We equip robotics courses at technical colleges and lend the same machines out for patrol trials on campus grounds.
We need a four-wheel outdoor mobile robot with a lidar, and expect to take 60 a year.

1. It carries 20 kg of instruments on our standard plate, 200 mm long and 250 wide. Four M5 screws hold the plate from above, 160 apart lengthwise and 204 across. The centre of mass lies up to 100 mm above the mounting face.
2. Loaded, it drives at 1.2 m/s or more on the level, climbs 20 degrees, and stands there without power.
3. It turns right round in a corridor 1 m wide.
4. At most 800 mm long, 620 wide and 850 high; at most 55 kg without payload; at least 70 mm of ground clearance.
5. Our lidar is 102 mm across and 84 high, with one 1/4-20 thread and two holes for 4 mm pins, 88.9 apart, in its foot. Its window starts 18 mm above the foot and must be at least 600 mm above the ground. Nothing else may rise past the window's lower edge.
6. Wet grass, splashes and dust must not reach the drives, battery or power electronics. It stays indoors in rain.
7. Students lean on it: 200 N down on the body's outer edge, 200 N up at either end, 170 N sideways just under the lidar's mount.
8. A stop button works even when the software has hung. The power can be locked off, and a dead robot can be pushed.
9. One charge lasts a two-hour class. Charging needs no opening.
10. Our workshops have hand tools only, and must be able to change a wheel drive.
11. Works cost: 6,000 euros, without lidar and computer.
12. The maker is a general machine builder. Casting, moulding, printing, machining, sheet work, welding, coating and electronics assembly are all to be had in house or nearby.

The designer's answer:

**What the slope and the corridor ask of the wheels**

I budget 44.4 kg for the robot with its transmitter and charger, so 64.4 kg laden, or 632 N. On 20 degrees the pull is 632 × sin 20° = 216 N. With wheels of 133 mm radius that is 28.7 N m. The payload sits high and the lower wheels carry most of the weight, so I size for the lower pair doing all the work: 14.4 N m each.

Steered front wheels lose in the corridor. Even with a 320 mm wheelbase and 30 degrees of lock, the outer wheel runs on a radius of about 1.07 m. Driving the two sides at different speeds lets the robot spin in place, at the price of scrubbing tyres. To keep the scrub low, the wheelbase is shorter than the track: 320 against 470 mm. On concrete, with a friction of 0.8, each wheel needs about 158 × 0.8 × 320/470 × 0.133 = 11 N m. The laden rear wheels need more, nearer 14 N m by estimate.

**Four drives or two with chains**

One motor and a chain on each side would save two motors. But each would then need about 23 N m to spin the laden robot, so a larger gearmotor, plus chains to tension and keep clean in wet grass. Four equal drives win: one spare fits every corner.

Each is a 200 W brushless motor with a 30:1 planetary gearhead: 0.64 × 30 × 0.9 = 17 N m rated, with 20 N m at the drivers' current limit. At 3,000 rpm the wheel turns at 100 rpm, which gives 1.39 m/s. A spring-applied brake of 0.5 N m on the motor shaft holds 15 N m at the wheel.

The gearmotors lie in line with their axles, 140 mm long behind the mounting face. A left and a right one leave 8 mm between them, and the robot is 550 wide over its tyres.

**Wheel size follows from the belly**

The gearhead is 60 mm square. On a 200 mm wheel its underside would already be at 70 mm, before any floor. A 4.10/3.50-4 pneumatic tyre, 266 mm across, lifts the axle to 133 and lets the hull's underside lie at 85. There is no suspension, so the tyres do that work. The rim is split and bolted, so a tube can be changed with hex keys.

**Keeping road loads out of the gearhead**

A laden rear wheel carries about 185 N, and a skid turn adds some 150 N sideways at the ground. Two 6004 bearings, 25 mm between centres, take this. The outer one sees about (150 × 133 + 185 × 47)/25 = 1,150 N, well within such a bearing. The 20 mm C45 axle is bent to about 24 N m at that bearing, or 31 MPa, and sees about 35 MPa where the hub's keyway weakens it. These figures are for level ground; spinning on the 20 degree slope, which the brief doesn't ask for, would raise them by some 40%.

Between gearhead and axle sits an Oldham coupling with a phosphor bronze disc, so that only torque passes. At 20 N m its lugs see about 24 MPa.

One turned 6061 housing holds the gearhead's pilot and both bearing seats, bored in one chucking. The welded hull therefore aligns nothing. The drive is built on the bench and goes in from outside through a square window, held by four M6 screws.

**A hull that seals, without a mould**

A frame of profiles with screwed panels has many joints to seal. A moulded shell needs a tool: at, say, 12,000 euros, the first year's 60 robots would each carry 200 euros of it. The cost aim decides for laser-cut and folded sheet, with only a welding jig to amortise.

The tub is 2 mm S235, 580 × 364 mm, with end panels welded in. The wheel puts some 30 N m into its side wall. A strip of that wall 104 mm wide, taking half of this above the drive and half below, would reach 216 MPa, close to its yield, so a 4 mm S355 doubler backs the wall at each drive and runs into a cross member.

At up to 50 kg the robot takes four people to lift, 50/4 = 12.5 kg each. Each end panel therefore has two folded grips welded on, 110 mm long. With 123 N held 30 mm out, the panel sees about 123 × 30/2/(110 × 2²/6) = 25 MPa.

The lid is 3 mm 5052 aluminium on a foam gasket. The 3 mm foam is squeezed to 2 by metal stops. Four blind M5 nuts take your plate, their middle 120 mm behind the robot's centre and inside the wheelbase.

**Hands on the fenders and the tower**

Each fender is one 3 mm aluminium sheet for both wings and the lip of its end. Folded rails, 192 mm long, carry the wings. With 200 N at the edge, 90 mm from the hull, a rail sees 200 × 90/((192 - 3 × 5.5) × 3²/6) = 68 MPa at its row of screws. Pulled up at its tip, 58 mm in front of the hull, the lip's 200 mm wide flange sees about 42 MPa at its screws.

The lidar needs height, and a thin mast would leave no place for the computer. A folded tower does both jobs: 3 mm sides, 234 mm long at the foot and 152 at the top, tied by two shelves, a back and a top. Its height is set by tipping. With its top 636 mm above the ground, the unladen robot without transmitter and charger would tip at 43 × 9.81 × 235/636 = 156 N. At 556 mm it stands up to 43 × 9.81 × 235/556 = 178 N. A 170 N push at the top gives 170 × 218/204/2 = 91 N on each of the two foot screws that it pulls on, before any prying by the folded foot. A milled riser carries the lidar and houses the inertial sensor.

**Power, stop and cables**

The battery is 25.6 V, 20 Ah, or 512 Wh, so a two-hour class may draw 256 W on average. Steady driving on grass takes about 632 × 0.1 × 1.39/0.7 = 125 W, and computer, lidar, brakes and boards some 70 W more, so 195 W by estimate. Four motors at 10.5 A take 42 A, and the whole robot 48 A, behind a 50 A fuse and a padlockable isolator.

The contactor's coil, the drivers' enable inputs and the brakes are all fed through the stop button. Pressing it cuts the drives in two ways and shuts the brakes without software. A second button frees the brakes while it is held. With a flat battery, a reserve pack on the front panel feeds it. Fifteen minutes of pushing take 24 V × 1 A × 0.25 h = 6 Wh; its eight lithium cells of 3 V and 1.4 Ah hold 8 × 3 × 1.4 = 34 Wh. They are not charged but renewed, by estimate after an hour's pushing.

Five cables pass from hull to tower through a slit grommet, with loops that let the lid be lifted and unplugged. Motor leads rise through notches in the two equipment plates.

**Order of assembly and service**

Weld and coat the hull, then push in the finished drives. Battery, straps, equipment plates and harness follow from above. Next come rails, fenders, lid, wheels and tower; the tower's back closes last. To change a drive, lift the lid to unplug it, take off the wheel and undo four screws; the hub moves over to the new drive.

Four M5 posts, 90 mm long like those under the equipment plates, are to come in the box, but aren't in the model yet. One person lifts the lid with the tower, another screws the posts into the hull's four side nuts, and the lid is screwed down on them while it is unplugged.

**Check against the brief**

1. Payload: fixings met, four M5 at 160 × 204 mm. How far the 3 mm lid gives under 20 kg on rough ground is to be tested. The plate must be screwed down, with its centre of mass over the middle of the screws and at most 100 mm up.
2. Speed met, 1.39 m/s by calculation against 1.2. Climbing met on hard ground at 14.4 of 17 N m, or 15.6 if the robot weighs 50 kg. Grass adds about 4 N m to each lower wheel, 18.4 in all, so there the upper wheels must help, though they carry little weight: to be tested, with stronger gearmotors if they can't. Standing met by calculation: the lower brakes hold 2 × 15 = 30 N m against 28.7. At 50 kg it takes 31.2, so the upper ones must add 1.2 N m, or 9 N of grip at their tyres. This is to be tested; if the robot slips, the brakes must be stronger. By estimate the laden robot tips backward at 26 degrees.
3. Turning met: it sweeps about 0.80 m of the 1 m.
4. Size met: 696 × 550 × 677 mm, within 800 × 620 × 850. Clearance met: 85 mm against 70, a few less on laden tyres. Mass: 44.4 kg budgeted, but it may come nearer 50; to be weighed.
5. Lidar met: the window starts at 611 mm, against 600. Its own plug is the highest neighbour, at 608. Beams that look steeply down may catch its cable at the rear, to be checked with your lidar's angles.
6. Splash and dust: to be tested. The tower is slotted, so the computer depends on the rule about rain.
7. Hands: fender stresses are low at the screws worked out above; the wings' sloping ends and the tower's sway are to be tested. Pushed at the tower's top, the unladen robot tips at 178 N by calculation, against the 170 asked just under the lidar's mount, which is the riser: met, but by 5% only. At the riser's own top, 593 mm up, it would tip at 167 N. It is to be weighed and tested, and ballasted low down if need be. Pushed at the tower's top from front or rear, it would tip at about 43 × 9.81 × 160/556 = 121 N. Whether your 170 N holds that way too is still to be asked; if so, the wheelbase must grow.
8. Stop: met. Lock-off: met for drives and electronics, but the charging circuit and the brake release stay live. You have yet to say whether that will do; if not, the isolator needs a second pole. Pushing: met while the battery has charge; with a flat one, the reserve pack has 34 Wh for the 6 needed. At 1 A its cells sag to about 21 V by estimate; whether all four brakes let go at that is to be tested. The cells sit 26 mm from the braking resistor; how warm it makes them on a long descent with a full battery is to be tested too, and the pack must move if they get too hot.
9. Two hours: to be tested. Charging through the rear socket: met.
10. Drive change with hand tools: met, but the axle nut needs a torque wrench, because its soft thread allows only 20 N m.
11. Cost: not costed, so the 6,000 euros aren't shown; the parts list must be priced before release. Folded sheet, bought gearmotors and four identical drives serve it.

A trade-off I accept: there is no hatch, so reaching the battery, or renewing the reserve pack's cells, means lifting the lid with the tower on it. Stopping on a slope stays open: backing down 20 degrees laden at full speed, the robot might need about 2 m. The drivers are therefore set to hold reverse to 0.5 m/s, which leaves 2 × (0.5/1.39)² = 0.26 m but slows turning on the spot. Both distances are estimates, to be tested; if they prove longer, this too calls for stronger brakes. Bead seats and valve slot should be tried with a bought tyre on the first rim.

All the tests named here come before the model's release.

design.py (build123d, millimetres) builds the pieces and their assembly, and ends with product, the parts list, where each made piece names the folder of its shop programs. Its other words: bodies: what moves as one, the first standing still; joins: how the copies of a body hold; joints: a tree, each at 0 in the pose drawn; holds_by: the pair that keeps a setting, or hand, or load; couples: gears, screws, belts and cables; rolls: how it runs on the floor; cables: drawn only; order: each copy with the way it comes from, and how far; show: about six seconds of the product at work; along: threaded on before the wire is fixed; carries: the load of its use; yearly: how many are made in a year; spec: the ratings, loads, sizes and flows of such a product; drives: what moves each axis; tools: tool points with their payload; unit: two parts of one bought reducer or screw. Part 1 of 3:

FILE: design.py
"""Four-wheel skid-steer robot with a lidar tower. The front is toward -x."""
from math import cos, radians, sin, tan

from build123d import *


UP = (Align.CENTER, Align.CENTER, Align.MIN)
DOWN = (Align.CENTER, Align.CENTER, Align.MAX)
SIDES = (-1, 1)
CLEAR = {3: 3.4, 4: 4.5, 5: 5.5, 6: 6.6}  # clearance holes by thread
WIDE = {4: 5.5, 5: 6.6}  # clearance holes that take up the scatter of bends and welds
CLINCH = {3: 4.2, 4: 5.4, 5: 6.4, 6: 8.7}  # holes for clinch nuts by thread
STUD_D, STUD_L = 5, 12  # flush clinch studs
PITCH = {3: 0.5, 4: 0.7, 5: 0.8, 6: 1, 10: 1.5}

# Running gear
WHEELBASE, TRACK, TYRE_D, TYRE_W, TREAD_BLOCKS = 320, 470, 266, 80, 32
AXLE_Z = TYRE_D / 2
CORNERS = {"front left": (-1, -1), "front right": (-1, 1), "rear left": (1, -1), "rear right": (1, 1)}
VALVE_ANGLES = (45, 90, 157.5, 45)

# Hull
HULL_L, HULL_W, HULL_Z, HULL_TOP, HULL_T, HULL_R = 580, 364, 85, 333, 2, 2
HULL_CHAMFER, HULL_FLANGE, WELD_GAP = 40, 32, 0.1
FLOOR_Z, HULL_Y = HULL_Z + HULL_T, HULL_W / 2
CROSS_X, CROSS_W, CROSS_H = 90, 32, 25
CROSS_TOP = FLOOR_Z + CROSS_H
DOUBLER_W, DOUBLER_TIP, DOUBLER_FOOT, DOUBLER_RISE, DOUBLER_T, DOUBLER_TAB = 104, 50, 40, 140, 4, 28
DOUBLER_Y = HULL_Y - HULL_T - DOUBLER_T
CROSS_L = 2 * (DOUBLER_Y - WELD_GAP)
PLUG_WELDS, PLUG_WELD_D = [(120, 0), (85, 0), (50, -28), (50, 28), (0, -41), (0, 41)], 10  # up the doubler and across it
ISOLATOR_AT, ISOLATOR_HOLES, ISOLATOR_PLATE = (0, 212), 48, 64
CHARGE_AT, CHARGE_D = (120, 204), 16
SPINDLE, SPINDLE_L = 6, 20  # the isolator's square shaft
RESISTOR_Z, RESISTOR, RESISTOR_EARS = 250, (48, 110, 24), 63
RESERVE_AT, RESERVE, RESERVE_EARS = (120, 250), (74, 78, 21), 45  # beside the resistor; frees the brakes when the battery is flat
GRIP_AT, GRIP_L, GRIP_H, GRIP_OUT, GRIP_LIP = (110, 140), 110, 25, 32, 12  # two at each end, below isolator and charging socket

# Deck
DECK_T, DECK_R, DECK_TOP, DECK_W, DECK_SKIRT = 3, 4, 338, 372, 20
DECK_X, LIP_ANGLE, DECK_LIP, DECK_PEAK = 291, 35, 33, 56
GASKET_T, GASKET_GAP, DECK_SPACER_D = 3, 2, 14  # closed-cell foam, squeezed by a third down to a metal stop
DECK_SIDE_SCREWS = [(x * 125, y * 162) for x in SIDES for y in SIDES]
DECK_END_SCREW = 273
DECK_SCREWS = DECK_SIDE_SCREWS + [(x * DECK_END_SCREW, 0) for x in SIDES]
PAYLOAD_X, PAYLOAD_GRID = 120, (160, 204)  # four M5 fixings, their middle well inside the wheelbase
GROMMET_AT, GROMMET_HOLE = (-52, -50), 40
GROMMET_WAYS = {"supply": (3, -6, 5), "can": (3, 8, 4), "stop": (-6, 1, 4), "release": (-5, -12, 3), "receiver": (-5, 14, 3)}  # place and diameter of each cable
LOOP_X = -200  # the far end of their service loops

# Fenders
FENDER_T, FENDER_R, FENDER_TOP, FENDER_W = 3, 3, 298, 544
FENDER_KNEE, FENDER_SLOPE, FENDER_DROP = 78, 40, 90
FENDER_LIP, FENDER_LIP_W, FENDER_PEAK = 44, 468, 71
FENDER_PLAY, FENDER_THROAT = 1.5, 6  # room beside and behind the hull, for two coats and the scatter of its bends and welds
FENDER_Y = HULL_Y + FENDER_PLAY
LIP_FLANGE_W, LIP_FLANGE_H, LIP_SCREW_Y, LIP_SCREW_Z = 200, 23, (-85, 0, 85), 312  # under the deck's lip
RAIL_X, RAIL_L, RAIL_W, RAIL_H, RAIL_PITCH, RAIL_STUD, RAIL_HOLE = 184, 192, 34, 28, 80, 20, 8  # the studs have 1.5 of play each way
RAIL_TOP = FENDER_TOP - FENDER_T
FENDER_SCREW_X, FENDER_SCREW_Z = [RAIL_X + k * RAIL_PITCH for k in (-1, 0, 1)], 279

# Tower
TOWER_X, TOWER_W, TOWER_H, SIDE_T, SIDE_R, TOWER_T, TOWER_R = -134, 236, 215, 3, 3, 2, 2
TOWER_TOP_L, TOWER_LEAN, TOWER_PLINTH, TOWER_NECK, TOWER_FLANGE, TOP_T = 152, 13, 30, 7, 26, 3
TOWER_FOOT_L = TOWER_TOP_L + 2 * (TOWER_H - TOWER_NECK - TOWER_PLINTH) * tan(radians(TOWER_LEAN))
TOWER_TOP = DECK_TOP + TOWER_H + TOP_T
TOWER_SCREW_Y, FOOT_SCREW_X, TOP_SCREW_X = TOWER_W / 2 - 16, 100, 60
RACK_X, RACK_Z, RACK_PITCH, RACK_ROWS, RACK_SLOT = 56, 20, 20, 8, 22
EDGE_Z, EDGE_IN, EDGE_PITCH, EDGE_SLOT = 114, 12, 60, 48
BACK_L, BACK_FLANGE, BACK_SCREW_PITCH = 108, 21, 40
VENT_Y, VENT_L, VENT_W, VENT_PITCH, VENT_ROWS = 57, 62, 5, 20, 5
SHELF_L, SHELF_FLANGE, SHELF_RISE, SHELF_ROWS = 140, 23, 13, (0, 4)
SHELF_SCREW_Z = [DECK_TOP + RACK_Z + row * RACK_PITCH for row in SHELF_ROWS]
LOWER_SHELF_Z, UPPER_SHELF_Z = [z + SHELF_RISE for z in SHELF_SCREW_Z]
COMPUTER_HOLES = [(x * 40, y * 82) for x in SIDES for y in SIDES]
INTERFACE_AT, INTERFACE_EARS = (0, 25), 49
RECEIVER_AT, RECEIVER_EARS = (15, -72), 25
STOP_AT, STOP_D, STOP_H, STOP_COLLAR_H, STOP_TRAVEL, STOP_NUT_ROOM = (-38, 88), 22, 27, 25, 4, 33  # on the tower's top, under the lidar's lowest beam
RELEASE_AT, RELEASE_D = (0, -76), 16  # the flush button that frees the brakes
AERIALS, AERIAL_D, AERIAL_H = [(-68, 8), (6, 82)], 6.35, 30  # quarter-wave stubs on RP-SMA bulkheads, 1/4-36 UNS

# Lidar and its riser
RISER, RISER_H, RISER_CORNER, RISER_FLANGE_L, RISER_FLANGE_T = 96, 37, 10, 120, 4
RISER_ROOM, RISER_ROOF, RISER_ROOM_R = 76, 6, 8
RISER_HOLES = [(x * 54, y * 32) for x in SIDES for y in SIDES]
RISER_SOCKET_Z, RISER_SOCKET_D = 19, 12
LIDAR_D, LIDAR_BASE, LIDAR_WINDOW, LIDAR_CAP, LIDAR_PLUG_Z = 102, 18, 47, 19, 9
LIDAR_PINS, LIDAR_PIN_D, LIDAR_PIN_DEPTH, LIDAR_THREAD = 88.9, 4, 6, 6.35  # the usual lidar foot: 1/4-20 UNC and two pins
LIDAR_Z = TOWER_TOP + RISER_H
IMU_AT, IMU_EARS, IMU_PLUG_L = (-16, 0), 24, 12

# Wheel drive; stations (_Y) are measured along the axle from the robot's middle plane
GEAR_FLANGE, GEAR_PILOT, GEAR_CIRCLE, GEAR_SHAFT, GEAR_SHAFT_L, GEAR_RATIO = 60, 50, 70, 14, 35, 30  # size 60 gearhead: face and shaft end
GEAR_Y, GEAR_FLANGE_T, GEAR_L, MOTOR_L, BRAKE_L, ENCODER_L = 144, 8, 56, 58, 14, 12
COUPLING_D, COUPLING_BOSS, COUPLING_L, COUPLING_FLANGE_T, SET_SCREW_Z = 38, 28, 20, 8, 7  # Oldham coupling
DISC_BORE, DISC_T, DISC_FLOAT, LUG_W, LUG_H, LUG_PLAY, LUG_CHAMFER = 20, 3, 0.25, 8, 4, 0.05, 0.5
HOUSING_NECK_D, HOUSING_ROOM_L, HOUSING_TAP, HOUSING_NOSE = 80, 30, 12, 54  # the neck has the gearhead's square
HOUSING_FLANGE, HOUSING_FLATS, HOUSING_FLANGE_T, HOUSING_GASKET_T = 106, 88, 8, 0.5
HOUSING_HOLES = [(x * 41, y * 22) for x in SIDES for y in SIDES]
WALL_WINDOW, DOUBLER_WINDOW, WINDOW_R = GEAR_FLANGE + 1.5, GEAR_FLANGE + 0.6, 4  # the drive goes in through these
HOUSING_SHOULDER, HOUSING_SHOULDER_L = 37, 2
BEARING_BORE, BEARING_D, BEARING_W, SPACER_L = 20, 42, 12, 13  # 6004
CIRCLIP_GROOVE, CIRCLIP_GROOVE_W, CIRCLIP_T = 44.5, 1.85, 1.75  # DIN 472 for a 42 bore
INNER_SPACER_BORE, INNER_SPACER_D, OUTER_SPACER_BORE, OUTER_SPACER_D = 20.2, 26, 36, 41.8
SEAL_BORE, SEAL_W = 30, 7  # DIN 3760
AXLE_HEAD_T, AXLE_SHOULDER_D, AXLE_HEAD_L, AXLE_THREAD, AXLE_THREAD_L, AXLE_CENTRE = 7.5, 26, 10.5, 10, 18, 2.5
KEY_ROOM_L, SHAFT_ROOM, SHAFT_ROOM_L = 6, 15, 8.5  # the gearhead's key and shaft end turn free in the axle's head
AXLE_UNDERCUT, AXLE_UNDERCUT_W, THREAD_RELIEF, THREAD_RELIEF_W = 19.4, 2, 7.8, 3  # run-outs for the tools
JOURNAL_D, HUB_SEAT_D, PLAY = 20.01, 19.98, 0.03  # k6 journal; spigots are PLAY under their bores
GEAR_KEY, GEAR_KEY_L, GEAR_KEY_Z, GEAR_KEY_FLOOR, GEAR_KEY_TOP = 5, 25, 20, 4, 9.3  # DIN 6885
HUB_KEY, HUB_KEY_L, HUB_KEY_FLOOR, HUB_KEY_TOP = 6, 18, 6.5, 12.8  # DIN 6885
HUB_NECK_L, HUB_FLANGE, HUB_FLANGE_T, HUB_PILOT, HUB_PILOT_L, HUB_CIRCLE = 11, 68, 7, 35, 6, 55
WASHER_D, WASHER_T, RIM_PLAY = 28, 4, 0.1
HUB_L = HUB_NECK_L + HUB_FLANGE_T + HUB_PILOT_L
FLANGE_Y = HULL_Y + HOUSING_GASKET_T
SLOT_DEPTH = LUG_H + 0.2
COUPLING_Y = GEAR_Y + 4
DISC_Y = COUPLING_Y + COUPLING_L + DISC_FLOAT
AXLE_Y = DISC_Y + DISC_T + DISC_FLOAT
BEARING_Y = (AXLE_Y + AXLE_HEAD_L, AXLE_Y + AXLE_HEAD_L + BEARING_W + SPACER_L)
HUB_Y = BEARING_Y[1] + BEARING_W
SEAL_Y = HUB_Y + HOUSING_SHOULDER_L
HOUSING_L = SEAL_Y + SEAL_W - GEAR_Y
AXLE_SEAT_END = HUB_Y + HUB_L - 1 - AXLE_Y
AXLE_L = AXLE_SEAT_END + AXLE_THREAD_L
HUB_KEY_Z = HUB_Y + 11.5 - AXLE_Y
DRIVE_SOCKET_Y = {"motor": GEAR_Y - GEAR_L - MOTOR_L + 10, "brake": GEAR_Y - GEAR_L - MOTOR_L - BRAKE_L / 2, "encoder": GEAR_Y - GEAR_L - MOTOR_L - BRAKE_L - ENCODER_L / 2}
DRIVE_SOCKET_R = GEAR_FLANGE / 2  # the sockets lie within the square, so that they pass the wall

# Split rim for a 4 inch bead
RIM_D, RIM_BORE, RIM_W, RIM_LIP = 123, 94, 70, 5
BEAD_D, BEAD_TAPER, BEAD_SEAT = 100.8, 5, 10  # ETRTO rim diameter code 4 with tapered bead seats
BARREL_D = BEAD_D - 2 * BEAD_SEAT * tan(radians(BEAD_TAPER))
INNER_WEB, OUTER_WEB, RIM_SCREW_CIRCLE = 3, 7, 82
INNER_WEB_BORE = 36  # clears the hub's pilot, so that the outer half alone centres the wheel
SPOKES, SPOKE_W, POCKET_R, BOSS_D, BOSS_H, RIM_CHAMFER = 8, 4, 4.5, 42, 16, 2
VALVE_R = 35  # a pump head of 22 fits between barrel and spokes
VALVE_D, VALVE_BEND, VALVE_HOLE = 7.7, 6, 8.5  # angled Schrader valve 8V1 and its opening in the rim
SPLIT_Y = HUB_Y + HUB_NECK_L + HUB_FLANGE_T + INNER_WEB
OUTER_RIM_L = TRACK / 2 + RIM_W / 2 - SPLIT_Y
INNER_RIM_L = RIM_W - OUTER_RIM_L

# Battery and electronics
BATTERY, BATTERY_VOLTS = (140, 260, 90), 25.6
TRAY_T, TRAY_R, TRAY_L, TRAY_LIP, TRAY_FOOT, TRAY_PLAY = 1.5, 1.5, 180, 18, 102, 1
STRAP_Y, STRAP_W, STRAP_T, PAD_W, PAD_T, PAD_GAP = 60, 30, 2, 22, 12, 8
STRAP_H = BATTERY[2] + PAD_GAP - CROSS_H
BATTERY_Z = FLOOR_Z + TRAY_T
BATTERY_SOCKET_X, BATTERY_PLUG, BATTERY_PLUG_IN, CONTACT_D, CONTACT_IN = 40, (16, 28, 22), 12, 4.5, 8
POST_X, POST_Y, POST_L = 238, 122, 90
LONG_POST_L = POST_L + CROSS_H
PLATE_X, PLATE_W, PLATE_T = (78, 246), 296, 3  # one plate over each axle; the battery lifts out between them
STRAP_NOTCH, LEAD_NOTCH = (106, 164), (182, 104)  # where each ends, cut in from the plate's edge, and its width
PLATE_TOP = CROSS_TOP + POST_L + PLATE_T
DRIVER_X, DRIVER, DRIVER_HOLES = 140, (64, 124, 28), [(x * 22, y * 68) for x in SIDES for y in SIDES]
DRIVER_POSTS = {"plus": 45, "can": 15, "resistor": -15, "minus": -45}
CONTACTOR_AT, CONTACTOR_EARS = (138, 112), 32
FUSE_AT, FUSE_EARS = (196, 100), 41
CHARGE_FUSE_AT, CHARGE_FUSE_EARS = (226, 83), 21
BLOCK_AT, BLOCK_EARS = (165, -112), 51
CONVERTER_AT, CONVERTER_EARS = (-165, -112), 43
EAR_T = 3
BOARD_AT, BOARD, BOARD_T, BOARD_POST = (-165, 111), (130, 70), 1.6, 10
BOARD_HOLES = [(x * 60, y * 30) for x in SIDES for y in SIDES]
BOARD_Z = PLATE_TOP - PLATE_T + BOARD_POST
BOARD_PLUGS = {"reserve": (-57, 8), "feed": (-49, 29), "release": (-38, 28), "supply": (-27, 29), "stop": (-16, 28), "coil": (-4, 28), "receiver": (14, 28), "rail": (48, 28),
               **{f"{name} brake": (-49 + 11 * k, -28) for k, name in enumerate(CORNERS)}, "front can": (4, -28), "computer": (22, -28), "rear can": (40, -28)}
LANE_X, LANE_Y = 82, 162  # cables pass the battery along the walls

# What lies on the robot
TRANSMITTER_AT, TRANSMITTER_TURN, TRANSMITTER, STICKS = (136, 74), 4, (176, 160, 52), [(-26, y * 48) for y in SIDES]
CHARGER_AT, CHARGER = (-181, -229), (154, 82, 43)
CHARGER_PLUG_Y, CHARGER_PLUG_D, CHARGER_PLUG_L = -258, 14, 42
NETWORK_PLUG_AT, MAINS_PLUG_AT = (75, 170), (-190, -20)


def ears(at, dx=0, dy=0):
    """The two screw holes of a unit that stands at this place."""
    return [(at[0] + s * dx, at[1] + s * dy) for s in SIDES]


def circle(d, start=45, count=4):
    """Points on a bolt circle."""
    return [(d / 2 * cos(radians(start + k * 360 / count)), d / 2 * sin(radians(start + k * 360 / count))) for k in range(count)]


FRONT_HOLES = [(x - DRIVER_X, y) for x, y in DRIVER_HOLES] + ears(CONVERTER_AT, dx=CONVERTER_EARS)
REAR_HOLES = [(x + DRIVER_X, y) for x, y in DRIVER_HOLES] + ears(CONTACTOR_AT, dx=CONTACTOR_EARS) + ears(BLOCK_AT, dx=BLOCK_EARS)
REAR_HOLES += ears(FUSE_AT, dy=FUSE_EARS) + ears(CHARGE_FUSE_AT, dy=CHARGE_FUSE_EARS)
PLATE_HOLES = FRONT_HOLES + REAR_HOLES
POST_HOLES, LONG_POST_HOLES = [[(x * at, y * POST_Y) for x in SIDES for y in SIDES] for at in (CROSS_X, POST_X)]
PAYLOAD_HOLES = [(PAYLOAD_X + x * PAYLOAD_GRID[0] / 2, y * PAYLOAD_GRID[1] / 2) for x in SIDES for y in SIDES]
FENDER_STUDS = [(x, s * (HULL_Y + RAIL_STUD)) for s in SIDES for x in FENDER_SCREW_X]
STRAP_HOLES = [(x * CROSS_X, y * STRAP_Y) for x in SIDES for y in SIDES]
FOOT_HOLES = [(TOWER_X + x * FOOT_SCREW_X, y * TOWER_SCREW_Y) for x in SIDES for y in SIDES]
TOP_HOLES = [(x * TOP_SCREW_X, y * TOWER_SCREW_Y) for y in SIDES for x in SIDES]
UPPER_SHELF_HOLES = ears(INTERFACE_AT, dy=INTERFACE_EARS) + ears(RECEIVER_AT, dx=RECEIVER_EARS)
ISOLATOR_SCREWS = [(x * ISOLATOR_HOLES / 2, y * ISOLATOR_HOLES / 2) for x in SIDES for y in SIDES]
EDGE_X = TOWER_TOP_L / 2 + (TOWER_H - TOWER_NECK - EDGE_Z) * tan(radians(TOWER_LEAN))


def strip(points, t, r):
    """Section of a bent sheet: one face runs through the points, the metal lies to their left, r is the inside radius."""
    face = [Vector(*p) for p in points]
    ways = [(b - a).normalized() for a, b in zip(face, face[1:])]
    left = [Vector(-w.Y, w.X) for w in ways]
    back = [face[0] + left[0] * t, *(p + (a + b) * (t / (1 + a.dot(b))) for p, a, b in zip(face[1:], left, left[1:])), face[-1] + left[-1] * t]
    with BuildSketch() as section:
        with BuildLine():
            for points, convex in ((face, 1), (back, -1)):
                start = points[0]
                for corner, a, b in zip(points[1:], ways, ways[1:]):
                    reach = (r + t if convex * a.cross(b).Z > 0 else r) * (b - a).length / (b + a).length
                    Line(start, corner - a * reach)
                    start = corner + b * reach
                    TangentArc(corner - a * reach, start, tangent=a)
                Line(start, points[-1])
            Line(face[0], back[0])
            Line(face[-1], back[-1])
        make_face()
    return section.sketch


def outline(*points):
    """Half section of a round piece, as (radius, z)."""
    with BuildSketch(Plane.XZ) as section:
        with BuildLine():
            Polyline(*points, close=True)
        make_face()
    return section.sketch


def sloped(start, length, angle, way=1):
    """The point that lies this far down a slope."""
    return (start[0] + way * length * cos(radians(angle)), start[1] - length * sin(radians(angle)))


def lip_plane(x, z, way=1):
    """The top face of a lip that falls away from the edge at x, z."""
    a = radians(LIP_ANGLE)
    return Plane((way * x, 0, z), (way * cos(a), 0, -sin(a)), (way * sin(a), 0, cos(a)))


# ---------------------------------------------------------------- hull


def make_hull_tub():
    knee, end = HULL_L / 2 - HULL_CHAMFER, HULL_L / 2
    foot = FLOOR_Z + HULL_R
    section = [(HULL_FLANGE - HULL_Y, HULL_TOP), (-HULL_Y, HULL_TOP), (-HULL_Y, HULL_Z), (HULL_Y, HULL_Z), (HULL_Y, HULL_TOP), (HULL_Y - HULL_FLANGE, HULL_TOP)]
    with BuildPart() as tub:
        extrude(Plane.YZ * strip(section, HULL_T, HULL_R), end, both=True)
        with BuildSketch(Plane.XZ):
            Polygon((knee, HULL_Z), (end, HULL_Z), (end, foot + HULL_CHAMFER), (knee, foot), align=None)
            mirror(about=Plane.YZ)
            with Locations(*[(s * WHEELBASE / 2, AXLE_Z) for s in SIDES]):
                RectangleRounded(WALL_WINDOW, WALL_WINDOW, WINDOW_R)
                with Locations(*HOUSING_HOLES):
                    Circle(CLEAR[6] / 2)
            with Locations(*[(s * x, FENDER_SCREW_Z) for s in SIDES for x in FENDER_SCREW_X]):
                Circle(CLINCH[4] / 2)
        extrude(amount=HULL_Y, both=True, mode=Mode.SUBTRACT)
        with Locations(*[(x, y, HULL_TOP) for x, y in DECK_SIDE_SCREWS]):
            Hole(CLINCH[5] / 2, HULL_T)
        with Locations(*[(x, y, FLOOR_Z) for x, y in LONG_POST_HOLES]):
            Hole(STUD_D / 2, HULL_T)
    return tub.part


def end_panel(holes):
    """An end of the hull, its outside at x = 0; holes are (y, z, diameter)."""
    half = HULL_Y - HULL_T - WELD_GAP
    knee = (0, FLOOR_Z + HULL_R + HULL_CHAMFER)
    toe = (FLOOR_Z - knee[1], FLOOR_Z)
    shoulder = HULL_TOP - HULL_T - HULL_R - 0.5
    with BuildPart() as panel:
        extrude(Plane.XZ * strip([toe, knee, (0, HULL_TOP), (-HULL_FLANGE, HULL_TOP)], HULL_T, HULL_R), half, both=True)
        corners = [e for e in panel.edges() if abs(e.length - HULL_T) < 0.01 and e.center().Z < FLOOR_Z + HULL_T]
        chamfer(corners, 3)  # clears the tub's bends
        with Locations(*[(0, s * HULL_Y, shoulder) for s in SIDES]):
            Box(3 * HULL_FLANGE, 2 * HULL_FLANGE + 1, 10, align=UP, mode=Mode.SUBTRACT)
        with BuildSketch(Plane.YZ):  # ears close the corners under the tub's flanges
            inner, top = HULL_Y - HULL_FLANGE + 1.5, HULL_TOP - HULL_T - WELD_GAP
            Polygon((inner, shoulder), (half, shoulder), (half - (top - shoulder), top), (inner, top), align=None)
            mirror(about=Plane.YZ)
        extrude(amount=HULL_T, dir=(-1, 0, 0))
        with Locations((DECK_END_SCREW - HULL_L / 2, 0, HULL_TOP)):
            Hole(CLINCH[5] / 2, HULL_T)
        with BuildSketch(Plane.YZ):
            for y, z, d in [*holes, *[(y, LIP_SCREW_Z, CLINCH[4]) for y in LIP_SCREW_Y]]:
                with Locations((y, z)):
                    Circle(d / 2)
        extrude(amount=-HULL_T, mode=Mode.SUBTRACT)
    return panel.part


def make_front_panel():
    y, z = RESERVE_AT  # this panel is turned round, so y changes its sign
    return end_panel([(s * RESISTOR_EARS, RESISTOR_Z, STUD_D) for s in SIDES] + [(-y, z + s * RESERVE_EARS, STUD_D) for s in SIDES])


def make_rear_panel():
    y, z = ISOLATOR_AT
    return end_panel([(y, z, 12), *[(y + a, z + b, CLEAR[4]) for a, b in ISOLATOR_SCREWS], (*CHARGE_AT, CHARGE_D + 0.4)])


def make_cross_member():
    half = CROSS_W / 2
    with BuildPart() as member:
        extrude(Plane.XZ * strip([(half, 0), (half, CROSS_H), (-half, CROSS_H), (-half, 0)], HULL_T, HULL_R), CROSS_L / 2, both=True)
        with Locations(*[(0, s * y, CROSS_H) for s in SIDES for y in (STRAP_Y, POST_Y)]):
            Hole(CLINCH[5] / 2, HULL_T)
    return member.part


def make_lifting_grip():
    """A folded handhold, its back at x = 0 against an end panel."""
    with BuildPart() as grip:
        extrude(Plane.XZ * strip([(0, GRIP_H), (0, 0), (GRIP_OUT, 0), (GRIP_OUT, GRIP_LIP)], HULL_T, HULL_R), GRIP_L / 2, both=True)
        fillet([e for e in grip.edges() if abs(e.length - HULL_T) < 0.01], 4)
    return grip.part


def make_axle_doubler():
    """Spreads a wheel's moment up the hull's wall, along +x; the cross member butts on its tab, toward +y."""
    half, tip, waist = DOUBLER_W / 2, DOUBLER_TIP / 2, DOUBLER_WINDOW / 2
    tab = WHEELBASE / 2 - CROSS_X + CROSS_W / 2 + 4
    with BuildPart() as doubler:
        with BuildSketch() as plan:
            Polygon((-DOUBLER_FOOT, -half), (waist, -half), (DOUBLER_RISE, -tip), (DOUBLER_RISE, tip), (waist, half), (DOUBLER_TAB - DOUBLER_FOOT, tab), (-DOUBLER_FOOT, tab), align=None)
            fillet(plan.vertices(), 5)
            RectangleRounded(DOUBLER_WINDOW, DOUBLER_WINDOW, WINDOW_R, mode=Mode.SUBTRACT)
            for holes, d in (([(z, x) for x, z in HOUSING_HOLES], CLINCH[6]), (PLUG_WELDS, PLUG_WELD_D)):
                with Locations(*holes):
                    Circle(d / 2, mode=Mode.SUBTRACT)
        extrude(amount=DOUBLER_T / 2, both=True)
    return doubler.part


def make_deck():
    """The lid, its top at z = 0."""
    half, bend = DECK_W / 2, DECK_T + DECK_R
    lip_half, skirt_end = half - DECK_T - 0.6, DECK_X - 3
    tip = sloped((DECK_X, 0), DECK_PEAK + 5, LIP_ANGLE)
    gusset = [(DECK_X + drop / tan(radians(LIP_ANGLE)), -drop) for drop in (bend + 0.5, DECK_SKIRT - 2)]
    with BuildPart() as deck:
        extrude(Plane.XZ * strip([tip, (DECK_X, 0), (-DECK_X, 0), (-tip[0], tip[1])], DECK_T, DECK_R), lip_half, both=True)
        for way in SIDES:
            with BuildSketch(lip_plane(DECK_X, 0, way)):  # the pointed lip, and reliefs at its corners
                Polygon((DECK_LIP, -lip_half), (DECK_PEAK + 9, -lip_half), (DECK_PEAK + 9, lip_half), (DECK_LIP, lip_half), (DECK_PEAK, 0), align=None)
                with Locations(*[(3, s * half) for s in SIDES]):
                    Rectangle(20, 2 * bend, align=(Align.MAX, Align.CENTER))
            extrude(amount=20, both=True, mode=Mode.SUBTRACT)
        with Locations(*[(0, s * half, 0) for s in SIDES]):
            Box(2 * skirt_end, 2 * bend, DECK_T, align=DOWN, mode=Mode.SUBTRACT)
        extrude(Plane.YZ * strip([(half, -DECK_SKIRT), (half, 0), (-half, 0), (-half, -DECK_SKIRT)], DECK_T, DECK_R), skirt_end, both=True)
        with BuildSketch(Plane.XZ.offset(half), Plane.XZ.offset(DECK_T - half)):  # the skirts run on beside the lips
            Polygon((skirt_end, -DECK_SKIRT), (gusset[1][0], -DECK_SKIRT), gusset[1], gusset[0], (skirt_end, gusset[0][1]), align=None)
            mirror(about=Plane.YZ)
        extrude(amount=DECK_T, dir=(0, 1, 0))
        with Locations(*DECK_SCREWS):
            Hole(WIDE[5] / 2, DECK_T)
        with Locations(*FOOT_HOLES, *PAYLOAD_HOLES):
            Hole(CLINCH[5] / 2, DECK_T)
        with Locations(GROMMET_AT):
            Hole(GROMMET_HOLE / 2, DECK_T)
    return deck.part


def make_deck_gasket():
    with BuildPart() as gasket:
        with BuildSketch():
            RectangleRounded(HULL_L - 10, HULL_W - 10, 5)
            RectangleRounded(HULL_L - 2 * HULL_FLANGE + 2, HULL_W - 2 * HULL_FLANGE + 2, 5, mode=Mode.SUBTRACT)
            with Locations(*DECK_SCREWS):
                Circle(DECK_SPACER_D / 2 + 0.5, mode=Mode.SUBTRACT)
        extrude(amount=GASKET_T)
    return gasket.part


def make_deck_spacer():
    """Lies in the gasket, so that a deck screw clamps metal."""
    return ring(WIDE[5], DECK_SPACER_D, GASKET_GAP, 0)


def make_fender():
    """Both wings and the lip of one end, the top at z = 0. A flange holds the lip's middle to the end panel."""
    end, half = HULL_L / 2, FENDER_W / 2
    section = [sloped((end, 0), FENDER_PEAK + 5, LIP_ANGLE), (end, 0), (FENDER_KNEE, 0), sloped((FENDER_KNEE, 0), FENDER_DROP, FENDER_SLOPE, -1)]
    root = sloped((end, 0), FENDER_T / cos(radians(LIP_ANGLE)), LIP_ANGLE)
    with BuildPart() as fender:
        extrude(Plane.XZ * strip(section, FENDER_T, FENDER_R), half, both=True)
        with BuildSketch(lip_plane(end, 0)) as waste:
            Polygon((3, -half), (FENDER_PEAK + 9, -half), (FENDER_PEAK + 9, half), (3, half), (FENDER_LIP, FENDER_LIP_W / 2), (FENDER_PEAK, 0), (FENDER_LIP, -FENDER_LIP_W / 2), align=None)
            fillet([v for v in waste.vertices() if abs(v.Y) < half - 1], 10)
            with Locations((FENDER_THROAT, 0)):  # room for the hull
                RectangleRounded(HULL_L, 2 * FENDER_Y, FENDER_R, align=(Align.MAX, Align.CENTER))
        extrude(amount=end, both=True, mode=Mode.SUBTRACT)
        extrude(Plane.XZ * strip([sloped((end, 0), 2 * FENDER_THROAT, LIP_ANGLE), root, (root[0], LIP_FLANGE_H)], FENDER_T, FENDER_R), LIP_FLANGE_W / 2, both=True)
        with Locations(Plane.YZ.offset(root[0])):
            with Locations(*[(y, LIP_SCREW_Z - FENDER_TOP) for y in LIP_SCREW_Y]):
                Hole(WIDE[4] / 2, FENDER_T)
        with Locations(*FENDER_STUDS):
            Hole(STUD_D / 2, FENDER_T)
        fillet([e for e in fender.edges() if abs(e.length - FENDER_T) < 0.01 and (e.center().X < FENDER_KNEE / 2 or e.center().Z > LIP_FLANGE_H - 1)], 4)  # the free corners
    return fender.part


def make_fender_rail():
    """Carries a wing: its top at z = 0, the hull's wall at y = 0"""
    with BuildPart() as rail:
        extrude(Plane.YZ * strip([(RAIL_W, 0), (0, 0), (0, -RAIL_H)], FENDER_T, FENDER_R), RAIL_L / 2, both=True)
        fillet([e for e in rail.edges() if abs(e.length - FENDER_T) < 0.01], 4)
        with Locations(*[(x - RAIL_X, RAIL_STUD) for x in FENDER_SCREW_X]):
            Hole(RAIL_HOLE / 2, FENDER_T)
        with Locations(Plane.XZ):
            with Locations(*[(x - RAIL_X, FENDER_SCREW_Z - RAIL_TOP) for x in FENDER_SCREW_X]):
                Hole(WIDE[4] / 2, FENDER_T)
    return rail.part


# ---------------------------------------------------------------- tower


def edge_spot(along):
    """A point of the row of slots beside the tower's rear edge, as (x, z)."""
    a = radians(TOWER_LEAN)
    return (EDGE_X - EDGE_IN * cos(a) - along * sin(a), EDGE_Z - EDGE_IN * sin(a) + along * cos(a))


def make_tower_side():
    """Its outside at y = 0, the flanges toward +y."""
    foot, top = TOWER_FOOT_L / 2, TOWER_TOP_L / 2
    screw_y = TOWER_W / 2 - TOWER_SCREW_Y
    with BuildPart() as side:
        extrude(Plane.YZ * strip([(TOWER_FLANGE, TOWER_H), (0, TOWER_H), (0, 0), (TOWER_FLANGE, 0)], SIDE_T, SIDE_R), foot, both=True)
        with BuildSketch(Plane.XZ):
            Polygon((foot, TOWER_PLINTH), (foot, TOWER_H), (top, TOWER_H), (top, TOWER_H - TOWER_NECK), align=None)
            with Locations(*[(RACK_X, RACK_Z + row * RACK_PITCH) for row in range(RACK_ROWS)]):
                SlotOverall(RACK_SLOT, CLEAR[5])
            with Locations(*[edge_spot(k * EDGE_PITCH) for k in (-1, 0, 1)]):
                SlotOverall(EDGE_SLOT, CLEAR[4], rotation=90 + TOWER_LEAN)
            mirror(about=Plane.YZ)
        extrude(amount=TOWER_FLANGE, both=True, mode=Mode.SUBTRACT)
        with Locations(*[(s * FOOT_SCREW_X, screw_y, SIDE_T) for s in SIDES]):
            Hole(WIDE[5] / 2, SIDE_T)
        with Locations(*[(s * TOP_SCREW_X, screw_y, TOWER_H) for s in SIDES]):
            Hole(CLINCH[4] / 2, SIDE_T)
        with Locations((-STOP_AT[0], TOWER_W / 2 - STOP_AT[1], TOWER_H)):  # room for the stop button's nut
            Hole(STOP_NUT_ROOM / 2, SIDE_T)
    return side.part


def make_tower_top():
    with BuildPart() as top:
        with BuildSketch():
            RectangleRounded(TOWER_TOP_L, TOWER_W, 2)
            for holes, d in ((TOP_HOLES, WIDE[4]), (RISER_HOLES, CLINCH[4]), (ears(IMU_AT, dy=IMU_EARS), CLINCH[3]),
                             ([STOP_AT], STOP_D + 0.4), ([RELEASE_AT], RELEASE_D + 0.4), (AERIALS, CLEAR[6])):
                with Locations(*holes):
                    Circle(d / 2, mode=Mode.SUBTRACT)
        extrude(amount=TOP_T)
    return top.part


def channel(length, flange, screws, drop, thread):
    """A panel that spans the tower: its face at z = 0, its flanges down, with holes for clinch nuts."""
    half = TOWER_W / 2 - SIDE_T
    with BuildPart() as panel:
        extrude(Plane.YZ * strip([(half, -flange), (half, 0), (-half, 0), (-half, -flange)], TOWER_T, TOWER_R), length / 2, both=True)
        fillet(panel.edges().filter_by(Axis.Y).group_by(Axis.Z)[0], 3)
        with BuildSketch(Plane.XZ):
            with Locations(*[(x, -drop) for x in screws]):
                Circle(CLINCH[thread] / 2)
        extrude(amount=half, both=True, mode=Mode.SUBTRACT)
    return panel.part


def make_tower_back():
    with BuildPart() as back:
        add(channel(BACK_L, BACK_FLANGE, (-BACK_SCREW_PITCH, 0, BACK_SCREW_PITCH), EDGE_IN, 4))
        with BuildSketch():
            with GridLocations(VENT_PITCH, 2 * VENT_Y, VENT_ROWS, 2):
                SlotOverall(VENT_L, VENT_W, rotation=90)
        extrude(amount=-TOWER_T, mode=Mode.SUBTRACT)
    return back.part


def shelf(holes):
    with BuildPart() as panel:
        add(channel(SHELF_L, SHELF_FLANGE, (-RACK_X, RACK_X), SHELF_RISE, 5))
        with Locations(*holes):
            Hole(CLINCH[4] / 2, TOWER_T)
    return panel.part


def make_lower_shelf():
    return shelf(COMPUTER_HOLES)


def make_upper_shelf():
    return shelf(UPPER_SHELF_HOLES)


def make_lidar_riser():
    """Carries the lidar and houses the inertial sensor."""
    with BuildPart() as riser:
        with BuildSketch():
            RectangleRounded(RISER_FLANGE_L, RISER, RISER_CORNER)
        extrude(amount=RISER_FLANGE_T)
        with BuildSketch():
            RectangleRounded(RISER, RISER, RISER_CORNER)
        extrude(amount=RISER_H)
        with BuildSketch():
            RectangleRounded(RISER_ROOM, RISER_ROOM, RISER_ROOM_R)
        extrude(amount=RISER_H - RISER_ROOF, mode=Mode.SUBTRACT)
        with Locations(*[(x, y, RISER_FLANGE_T) for x, y in RISER_HOLES]):
            Hole(CLEAR[4] / 2, RISER_FLANGE_T)
        with Locations((0, 0, RISER_H)):
            Hole(CLEAR[6] / 2, RISER_ROOF)
            with Locations(*ears((0, 0), dy=LIDAR_PINS / 2)):
                Hole(LIDAR_PIN_D / 2, LIDAR_PIN_DEPTH)
                Hole(LIDAR_PIN_D / 2 - 0.1, LIDAR_PIN_DEPTH + 1)
        with Locations(Plane.YZ.offset(RISER / 2)):
            with Locations((0, RISER_SOCKET_Z)):
                Hole(RISER_SOCKET_D / 2, (RISER - RISER_ROOM) / 2)  # M12 x 1
    return riser.part


# ---------------------------------------------------------------- wheel drive, z outward along the axle


def housing_flange():
    with BuildSketch() as flange:
        Circle(HOUSING_FLANGE / 2)
        Rectangle(2 * HOUSING_FLANGE, HOUSING_FLATS, mode=Mode.INTERSECT)
        with Locations(*HOUSING_HOLES):
            Circle(CLEAR[6] / 2, mode=Mode.SUBTRACT)
    return flange.sketch


def make_bearing_housing():
    """Holds gearmotor, coupling and both bearings in one bore; z = 0 is the gearhead's face."""
    pilot, neck, flange, nose, seat, c = GEAR_PILOT / 2, HOUSING_NECK_D / 2, HOUSING_FLANGE / 2, HOUSING_NOSE / 2, BEARING_D / 2, 0.5
    under, clip, shoulder, seal = [y - GEAR_Y for y in (FLANGE_Y, BEARING_Y[0], HUB_Y, SEAL_Y)]
    over = under + HOUSING_FLANGE_T
    with BuildPart() as housing:
        revolve(outline((pilot + c, 0), (neck - 1, 0), (neck, 1), (neck, under), (flange - c, under), (flange, under + c), (flange, over - c), (flange - c, over), (nose, over),
                        (nose, HOUSING_L - 1), (nose - 1, HOUSING_L), (seat + c, HOUSING_L), (seat, HOUSING_L - c), (seat, seal), (HOUSING_SHOULDER / 2, seal),
                        (HOUSING_SHOULDER / 2, shoulder), (seat, shoulder), (seat, HOUSING_ROOM_L + 1), (seat + 1, HOUSING_ROOM_L), (pilot, HOUSING_ROOM_L), (pilot, c)), Axis.Z)
        with Locations((0, 0, clip)):
            Cylinder(CIRCLIP_GROOVE / 2, CIRCLIP_GROOVE_W, align=DOWN, mode=Mode.SUBTRACT)
        with BuildSketch():  # the neck's four flats
            Circle(HOUSING_FLANGE)
            Rectangle(GEAR_FLANGE, GEAR_FLANGE, mode=Mode.SUBTRACT)
        extrude(amount=under, mode=Mode.SUBTRACT)
        Box(2 * HOUSING_FLANGE, HOUSING_FLATS, HOUSING_L, align=UP, mode=Mode.INTERSECT)
        with Locations(*[(x, y, over) for x, y in HOUSING_HOLES]):
            Hole(CLEAR[6] / 2, HOUSING_FLANGE_T)
        with Locations(*circle(GEAR_CIRCLE)):
            Cylinder(5 / 2, HOUSING_TAP, align=UP, mode=Mode.SUBTRACT)  # M5
            Cylinder(4.2 / 2, HOUSING_TAP + 3, align=UP, mode=Mode.SUBTRACT)
    return housing.part


def make_housing_gasket():
    """Oiled gasket paper."""
    with BuildPart() as gasket:
        with BuildSketch():
            add(housing_flange())
            RectangleRounded(DOUBLER_WINDOW, DOUBLER_WINDOW, WINDOW_R, mode=Mode.SUBTRACT)
        extrude(amount=HOUSING_GASKET_T)
    return gasket.part


def make_coupling_hub():
    """Keyed to the gearhead's shaft; its slot runs along y."""
    bore, boss, r, c = GEAR_SHAFT / 2, COUPLING_BOSS / 2, COUPLING_D / 2, 0.5
    step = COUPLING_L - COUPLING_FLANGE_T
    with BuildPart() as hub:
        revolve(outline((bore + c, 0), (boss - c, 0), (boss, c), (boss, step), (r - c, step), (r, step + c), (r, COUPLING_L - c), (r - c, COUPLING_L),
                        (bore + c, COUPLING_L), (bore, COUPLING_L - c), (bore, c)), Axis.Z)
        Box(GEAR_KEY_TOP, GEAR_KEY, COUPLING_L, align=(Align.MIN, Align.CENTER, Align.MIN), mode=Mode.SUBTRACT)
        with Locations((0, 0, COUPLING_L)):
            Box(LUG_W, 2 * COUPLING_D, SLOT_DEPTH, align=DOWN, mode=Mode.SUBTRACT)
        with Locations(Plane.YZ.offset(boss) * Pos(0, SET_SCREW_Z)):
            Hole(4 / 2, boss)  # M4
    return hub.part


def make_coupling_disc():
    """Its crossed lugs slide in hub and axle, greased, so that only torque passes between the two shafts."""
    with BuildPart() as disc:
        Cylinder(COUPLING_D / 2, DISC_T, align=UP)
        Box(LUG_W - LUG_PLAY, 2 * COUPLING_D, LUG_H, align=DOWN)
        with Locations((0, 0, DISC_T)):
            Box(2 * COUPLING_D, LUG_W - LUG_PLAY, LUG_H, align=UP)
        chamfer([e for e in disc.edges() if abs(e.length - 2 * COUPLING_D) < 0.01 and abs(e.center().Z - DISC_T / 2) > LUG_H], LUG_CHAMFER)
        Cylinder(COUPLING_D / 2, COUPLING_D, mode=Mode.INTERSECT)
        Hole(DISC_BORE / 2)
    return disc.part


def make_axle():
    """Its head is the coupling's driven half; the slot runs along x."""
    head, collar, journal, seat, thread, c = COUPLING_D / 2, AXLE_SHOULDER_D / 2, JOURNAL_D / 2, HUB_SEAT_D / 2, AXLE_THREAD / 2, 0.5
    with BuildPart() as axle:
        revolve(outline((DISC_BORE / 2, 0), (head - c, 0), (head, c), (head, AXLE_HEAD_T - c), (head - c, AXLE_HEAD_T), (collar, AXLE_HEAD_T), (collar, AXLE_HEAD_L),
                        (AXLE_UNDERCUT / 2, AXLE_HEAD_L), (AXLE_UNDERCUT / 2, AXLE_HEAD_L + AXLE_UNDERCUT_W),
                        (journal, AXLE_HEAD_L + AXLE_UNDERCUT_W), (journal, HUB_Y - AXLE_Y), (seat, HUB_Y - AXLE_Y),
                        (seat, AXLE_SEAT_END - 1), (seat - 1, AXLE_SEAT_END), (THREAD_RELIEF / 2, AXLE_SEAT_END), (THREAD_RELIEF / 2, AXLE_SEAT_END + THREAD_RELIEF_W), (thread, AXLE_SEAT_END + THREAD_RELIEF_W),
                        (thread, AXLE_L - 1), (thread - 1, AXLE_L), (0, AXLE_L), (0, SHAFT_ROOM_L), (SHAFT_ROOM / 2, SHAFT_ROOM_L), (SHAFT_ROOM / 2, KEY_ROOM_L), (DISC_BORE / 2, KEY_ROOM_L)), Axis.Z)
        with Locations((0, 0, AXLE_L)):  # centre hole
            Cone(0, AXLE_CENTRE * tan(radians(30)), AXLE_CENTRE, align=DOWN, mode=Mode.SUBTRACT)
        Box(2 * COUPLING_D, LUG_W, SLOT_DEPTH, align=UP, mode=Mode.SUBTRACT)
        with BuildSketch(Plane.YZ.offset(HUB_KEY_FLOOR)):
            with Locations((0, HUB_KEY_Z)):
                SlotOverall(HUB_KEY_L, HUB_KEY, rotation=90)
        extrude(amount=HUB_KEY, mode=Mode.SUBTRACT)
    return axle.part


def ring(bore, d, length, c=0.3):
    with BuildPart() as part:
        Cylinder(d / 2, length, align=UP)
        Hole(bore / 2)
        if c:
            chamfer(part.edges().filter_by(GeomType.CIRCLE), c)
    return part.part


def make_inner_spacer():
    return ring(INNER_SPACER_BORE, INNER_SPACER_D, SPACER_L)


def make_outer_spacer():
    return ring(OUTER_SPACER_BORE, OUTER_SPACER_D, SPACER_L)


def make_hub():
    bore, neck, flange, pilot, c = BEARING_BORE / 2, SEAL_BORE / 2, HUB_FLANGE / 2, (HUB_PILOT - RIM_PLAY) / 2, 0.5
    face = HUB_NECK_L + HUB_FLANGE_T
    with BuildPart() as hub:
        revolve(outline((bore + c, 0), (neck - 1, 0), (neck, 2), (neck, HUB_NECK_L), (flange - c, HUB_NECK_L), (flange, HUB_NECK_L + c), (flange, face - c), (flange - c, face),
                        (pilot, face), (pilot, HUB_L - c), (pilot - c, HUB_L), (bore + c, HUB_L), (bore, HUB_L - c), (bore, c)), Axis.Z)
        Box(HUB_KEY_TOP, HUB_KEY, HUB_L, align=(Align.MIN, Align.CENTER, Align.MIN), mode=Mode.SUBTRACT)
        with Locations(*[(x, y, face) for x, y in circle(HUB_CIRCLE)]):
            Hole(6 / 2, HUB_FLANGE_T)  # M6
    return hub.part


def rim_barrel(length, bore):
    """The outside of a rim half, from the split at z = 0 over bead seat and flange to the face."""
    barrel, bead, lip, heel = BARREL_D / 2, BEAD_D / 2, RIM_D / 2, length - RIM_LIP
    return [(bore / 2, 0.5), (bore / 2 + 0.5, 0), (barrel - 0.5, 0), (barrel, 0.5), (barrel, heel - BEAD_SEAT), (bead, heel), (lip - 1, heel), (lip, heel + 1),
            (lip, length - 1.5), (lip - 1.5, length), (RIM_BORE / 2 + RIM_CHAMFER, length), (RIM_BORE / 2, length - RIM_CHAMFER)]


def rim_pocket():
    """The hollow between two spokes, about +x."""
    with BuildSketch() as pocket:
        Circle(RIM_BORE / 2)
        Circle(BOSS_D / 2, mode=Mode.SUBTRACT)
        for s in SIDES:
            with Locations(Rot(Z=s * 180 / SPOKES) * Pos(0, s * (RIM_D - SPOKE_W) / 2)):
                Rectangle(2 * RIM_D, RIM_D, mode=Mode.SUBTRACT)
        fillet(pocket.vertices().filter_by(lambda v: abs(v.Y) > 1), POCKET_R)
    return pocket.sketch


def make_outer_rim():
    with BuildPart() as rim:
        revolve(outline(*rim_barrel(OUTER_RIM_L, HUB_PILOT), (BOSS_D / 2, BOSS_H), (HUB_PILOT / 2 + 0.5, BOSS_H), (HUB_PILOT / 2, BOSS_H - 0.5)), Axis.Z)
        with BuildSketch(Plane.XY.offset(OUTER_WEB)):
            with PolarLocations(0, SPOKES):
                add(rim_pocket())
        extrude(amount=OUTER_RIM_L, mode=Mode.SUBTRACT)
        for holes, d in ((circle(HUB_CIRCLE), CLEAR[6]), (circle(RIM_SCREW_CIRCLE), 5), ([(VALVE_R, 0)], VALVE_HOLE)):
            with Locations(*[(x, y, OUTER_WEB) for x, y in holes]):
                Hole(d / 2, OUTER_WEB)
        with Locations((VALVE_R, 0)):  # the valve's stem lies in this slot
            Box(RIM_D, VALVE_HOLE, VALVE_HOLE, align=(Align.MIN, Align.CENTER, Align.MIN), mode=Mode.SUBTRACT)
    return rim.part


def make_inner_rim():
    with BuildPart() as rim:
        revolve(outline(*rim_barrel(INNER_RIM_L, INNER_WEB_BORE), (RIM_BORE / 2, INNER_WEB), (INNER_WEB_BORE / 2 + 0.5, INNER_WEB), (INNER_WEB_BORE / 2, INNER_WEB - 0.5)), Axis.Z)
        for holes, d in ((circle(HUB_CIRCLE), CLEAR[6]), (circle(RIM_SCREW_CIRCLE), CLEAR[5])):
            with Locations(*[(x, y, INNER_WEB) for x, y in holes]):
                Hole(d / 2, INNER_WEB)
    return rim.part


# ---------------------------------------------------------------- battery bay and electronics


def make_battery_tray():
    wall, top = BATTERY[0] / 2 + TRAY_PLAY + TRAY_T, CROSS_H
    end = BATTERY[1] / 2 + TRAY_PLAY + TRAY_T
    with BuildPart() as tray:
        extrude(Plane.XZ * strip([(-TRAY_FOOT, top), (-wall, top), (-wall, 0), (wall, 0), (wall, top), (TRAY_FOOT, top)], TRAY_T, TRAY_R), TRAY_L / 2, both=True)
        extrude(Plane.YZ * strip([(-end, TRAY_LIP), (-end, 0), (end, 0), (end, TRAY_LIP)], TRAY_T, TRAY_R), BATTERY[0] / 4, both=True)
        with Locations(*[(x, y, top + TRAY_T) for x, y in STRAP_HOLES]):
            Hole(WIDE[5] / 2, TRAY_T)
    return tray.part


def make_battery_strap():
    leg, top = BATTERY[0] / 2 + TRAY_PLAY, STRAP_H
    with BuildPart() as strap:
        extrude(Plane.XZ * strip([(-TRAY_FOOT, 0), (-leg, 0), (-leg, top), (leg, top), (leg, 0), (TRAY_FOOT, 0)], STRAP_T, STRAP_T), STRAP_W / 2, both=True)
        fillet([e for e in strap.edges().filter_by(Axis.Z) if abs(e.center().X) > TRAY_FOOT - 1], 4)
        with Locations(*ears((0, 0), dx=CROSS_X)):
            Hole(WIDE[5] / 2)
    return strap.part


def make_battery_pad():
    with BuildPart() as pad:
        with BuildSketch():
            RectangleRounded(BATTERY[0] - 20, PAD_W, 2)
        extrude(amount=PAD_T)
    return pad.part


def equipment_plate(way, units, standoffs=()):
    """The plate at this end of the hull, notched for the battery's straps and the motors' leads."""
    near, far = PLATE_X
    posts = [(x, y) for x, y in POST_HOLES + LONG_POST_HOLES if x * way > 0]
    with BuildPart() as plate:
        with BuildSketch() as plan:
            with Locations((way * (near + far) / 2, 0)):
                Rectangle(far - near, PLATE_W)
            Rectangle(2 * STRAP_NOTCH[0], STRAP_NOTCH[1], mode=Mode.SUBTRACT)
            with Locations((way * far, 0)):
                Rectangle(2 * (far - LEAD_NOTCH[0]), LEAD_NOTCH[1], mode=Mode.SUBTRACT)
            fillet(plan.vertices(), 5)
            for holes, d in ((posts, WIDE[5]), (units, CLINCH[4]), (standoffs, CLINCH[3])):
                for hole in holes:
                    with Locations(hole):
                        Circle(d / 2, mode=Mode.SUBTRACT)
        extrude(amount=PLATE_T)
    return plate.part


def make_electronics_plate():
    return equipment_plate(-1, FRONT_HOLES, [(BOARD_AT[0] + x, BOARD_AT[1] + y) for x, y in BOARD_HOLES])


def make_power_plate():
    return equipment_plate(1, REAR_HOLES)


def make_control_board():
    with BuildPart() as board:
        with BuildSketch():
            Rectangle(*BOARD)
            with Locations(*BOARD_HOLES):
                Circle(3.2 / 2, mode=Mode.SUBTRACT)
        extrude(amount=BOARD_T)
    return board.part


# ---------------------------------------------------------------- bought: fasteners and machine elements


def socket_screw(d, length, head, height, key):
    """ISO 4762."""
    with BuildPart() as screw:
        Cylinder(head / 2, height, align=UP)
        chamfer(screw.edges().sort_by(Axis.Z)[-1], d / 12)
        Cylinder(d / 2, length, align=DOWN)
        with BuildSketch(Plane.XY.offset(height)):
            RegularPolygon(key / 2, 6, major_radius=False)
        extrude(amount=-height * 0.55, mode=Mode.SUBTRACT)
    return screw.part

def button_screw(d, length):
    """ISO 7380."""
    head, height, key = {3: (5.7, 1.65, 2), 4: (7.6, 2.2, 2.5), 5: (9.5, 2.75, 3)}[d]
    with BuildPart() as screw:
        with BuildSketch(Plane.XZ):
            with BuildLine():
                Polyline((head / 5, height), (0, height), (0, -length), (d / 2, -length), (d / 2, 0), (head / 2, 0), (head / 2, height * 0.15))
                RadiusArc((head / 2, height * 0.15), (head / 5, height), -head * 0.55)
            make_face()
        revolve(axis=Axis.Z)
        with BuildSketch(Plane.XY.offset(height)):
            RegularPolygon(key / 2, 6, major_radius=False)
        extrude(amount=-height * 0.6, mode=Mode.SUBTRACT)
    return screw.part


def clinch_nut(d):
    body, height = {3: (6.3, 1.5), 4: (7.9, 2), 5: (8.7, 2), 6: (11, 4)}[d]
    with BuildPart() as nut:
        Cylinder(body / 2, height, align=UP)
        Cylinder(CLINCH[d] / 2, 0.9, align=DOWN)
        Hole(d / 2)
    return nut.part


def hex_nut(d, flats, height, collar=0):
    with BuildPart() as nut:
        with BuildSketch():
            RegularPolygon(flats / 2, 6, major_radius=False)
        extrude(amount=height)
        if collar:
            Cylinder(flats / 2 - 0.5, height + collar, align=UP)
        Hole(d / 2)
    return nut.part


def make_flange_nut():
    """DIN 6923 M5."""
    with BuildPart() as nut:
        add(hex_nut(STUD_D, 8, 5))
        add(ring(STUD_D, 11.8, 1, 0))
    return nut.part


def make_blind_nut():
    """A clinch nut M5 with a closed end, which keeps the deck tight."""
    with BuildPart() as nut:
        Cylinder(8.7 / 2, 10, align=UP)
        Cylinder(CLINCH[5] / 2, 0.9, align=DOWN)
        with Locations((0, 0, 8)):
            Cylinder(5 / 2, 10, align=DOWN, mode=Mode.SUBTRACT)
    return nut.part


def make_set_screw():
    """ISO 4026 M4 x 5."""
    with BuildPart() as screw:
        Cylinder(4 / 2, 5, align=DOWN)
        chamfer(screw.edges().sort_by(Axis.Z)[0], 0.45)
        with BuildSketch():
            RegularPolygon(1, 6, major_radius=False)
        extrude(amount=-2, mode=Mode.SUBTRACT)
    return screw.part


def plate_post(length, male):
    """A hexagon spacer M5; its foot is a stud or a tapped hole."""
    with BuildPart() as post:
        with BuildSketch():
            RegularPolygon(5, 6, major_radius=False)
        extrude(amount=length)
        if male:
            Cylinder(5 / 2, 8, align=DOWN)
        else:
            Cylinder(5 / 2, 12, align=UP, mode=Mode.SUBTRACT)
        with Locations((0, 0, length)):
            Hole(5 / 2, 12)
    return post.part


def key(width, length):
    """DIN 6885 A, along z, its underside at x = 0."""
    with BuildPart() as part:
        with BuildSketch(Plane.YZ):
            SlotOverall(length, width, rotation=90)
        extrude(amount=width)
    return part.part


def make_circlip():
    with BuildPart() as clip:
        with BuildSketch():
            Circle(CIRCLIP_GROOVE / 2)
            with Locations((0.8, 0)):
                Circle(CIRCLIP_GROOVE / 2 - 3.3, mode=Mode.SUBTRACT)
            with Locations(*circle(BEARING_D - 5, 18, 1), *circle(BEARING_D - 5, -18, 1)):
                Circle(2.9)
                Circle(1.25, mode=Mode.SUBTRACT)
            Rectangle(BEARING_D, 6, align=(Align.MIN, Align.CENTER), mode=Mode.SUBTRACT)
        extrude(amount=CIRCLIP_T)
    return clip.part


def make_lip_seal():
    r, lip = BEARING_D / 2, SEAL_BORE / 2
    with BuildPart() as seal:
        revolve(outline((r, 0), (r, SEAL_W), (lip + 0.5, SEAL_W), (lip + 0.8, 4), (lip - 0.2, 2.6), (lip - 0.2, 2.2), (lip + 1, 1), (lip + 2.2, 1), (lip + 2.2, SEAL_W - 1.8), (r - 1.6, SEAL_W - 1.8), (r - 1.6, 0)), Axis.Z)
    return seal.part


def make_grommet():
    """Slit, so that it closes round cables that have their plugs on; the slit is left out"""
    groove = GROMMET_HOLE / 2
    with BuildPart() as grommet:
        revolve(outline((0, -DECK_T - 2.5), (groove + 1, -DECK_T - 2.5), (groove + 2, -DECK_T), (groove, -DECK_T), (groove, 0), (groove + 4, 0), (groove + 3, 2.5), (0, 2.5)), Axis.Z)
        for x, y, d in GROMMET_WAYS.values():
            with Locations((x, y)):
                Hole(d / 2)
    return grommet.part


# ---------------------------------------------------------------- bought: tyre


def tyre_section(inset, lift=0):
    """The tyre's carcass, this far inside its outer face and this far off the rim."""
    seat, wide, crown = RIM_W / 2 - RIM_LIP - inset, TYRE_W / 2 - inset, TYRE_D / 2 - 5 - inset
    shoulder = (117 - 0.7 * inset, 32 - 0.7 * inset)
    barrel, taper = BARREL_D / 2 + lift, BEAD_SEAT - inset
    with BuildSketch(Plane.XZ) as section:
        with BuildLine():
            Polyline((barrel, 0), (barrel, seat - taper), (barrel + taper * tan(radians(BEAD_TAPER)), seat), (RIM_D / 2 + 0.5, seat))
            ThreePointArc((RIM_D / 2 + 0.5, seat), (90, wide), shoulder)
            mirror(about=Plane.XZ)
            ThreePointArc(shoulder, (crown, 0), (shoulder[0], -shoulder[1]))
        make_face()
    return section.sketch


def make_tyre():
    r, pitch = TYRE_D / 2, 360 / TREAD_BLOCKS
    rows = [([(120, -7), (r, -7), (r, 7), (120, 7)], 0)]
    for s in SIDES:
        rows += [([(118, s * 11), (r - 1, s * 11), (r - 5, s * 24), (114, s * 21)], 0.5), ([(112, s * 25), (r - 6.5, s * 28), (r - 14, s * 37), (108, s * 38), (106, s * 32)], 0)]
    with BuildPart() as blocks:
        for points, stagger in rows:
            revolve(outline(*points).rotate(Axis.Z, pitch * (stagger - 0.37)), Axis.Z, pitch * 0.74)
    with BuildPart() as tyre:
        revolve(tyre_section(0), Axis.Z)
        with PolarLocations(0, TREAD_BLOCKS):
            add(blocks.part)
        revolve(tyre_section(4, -1), Axis.Z, mode=Mode.SUBTRACT)
    return tyre.part


def make_inner_tube():
    with BuildPart() as tube:
        revolve(tyre_section(4), Axis.Z)
        revolve(tyre_section(5, 1), Axis.Z, mode=Mode.SUBTRACT)
    return tube.part
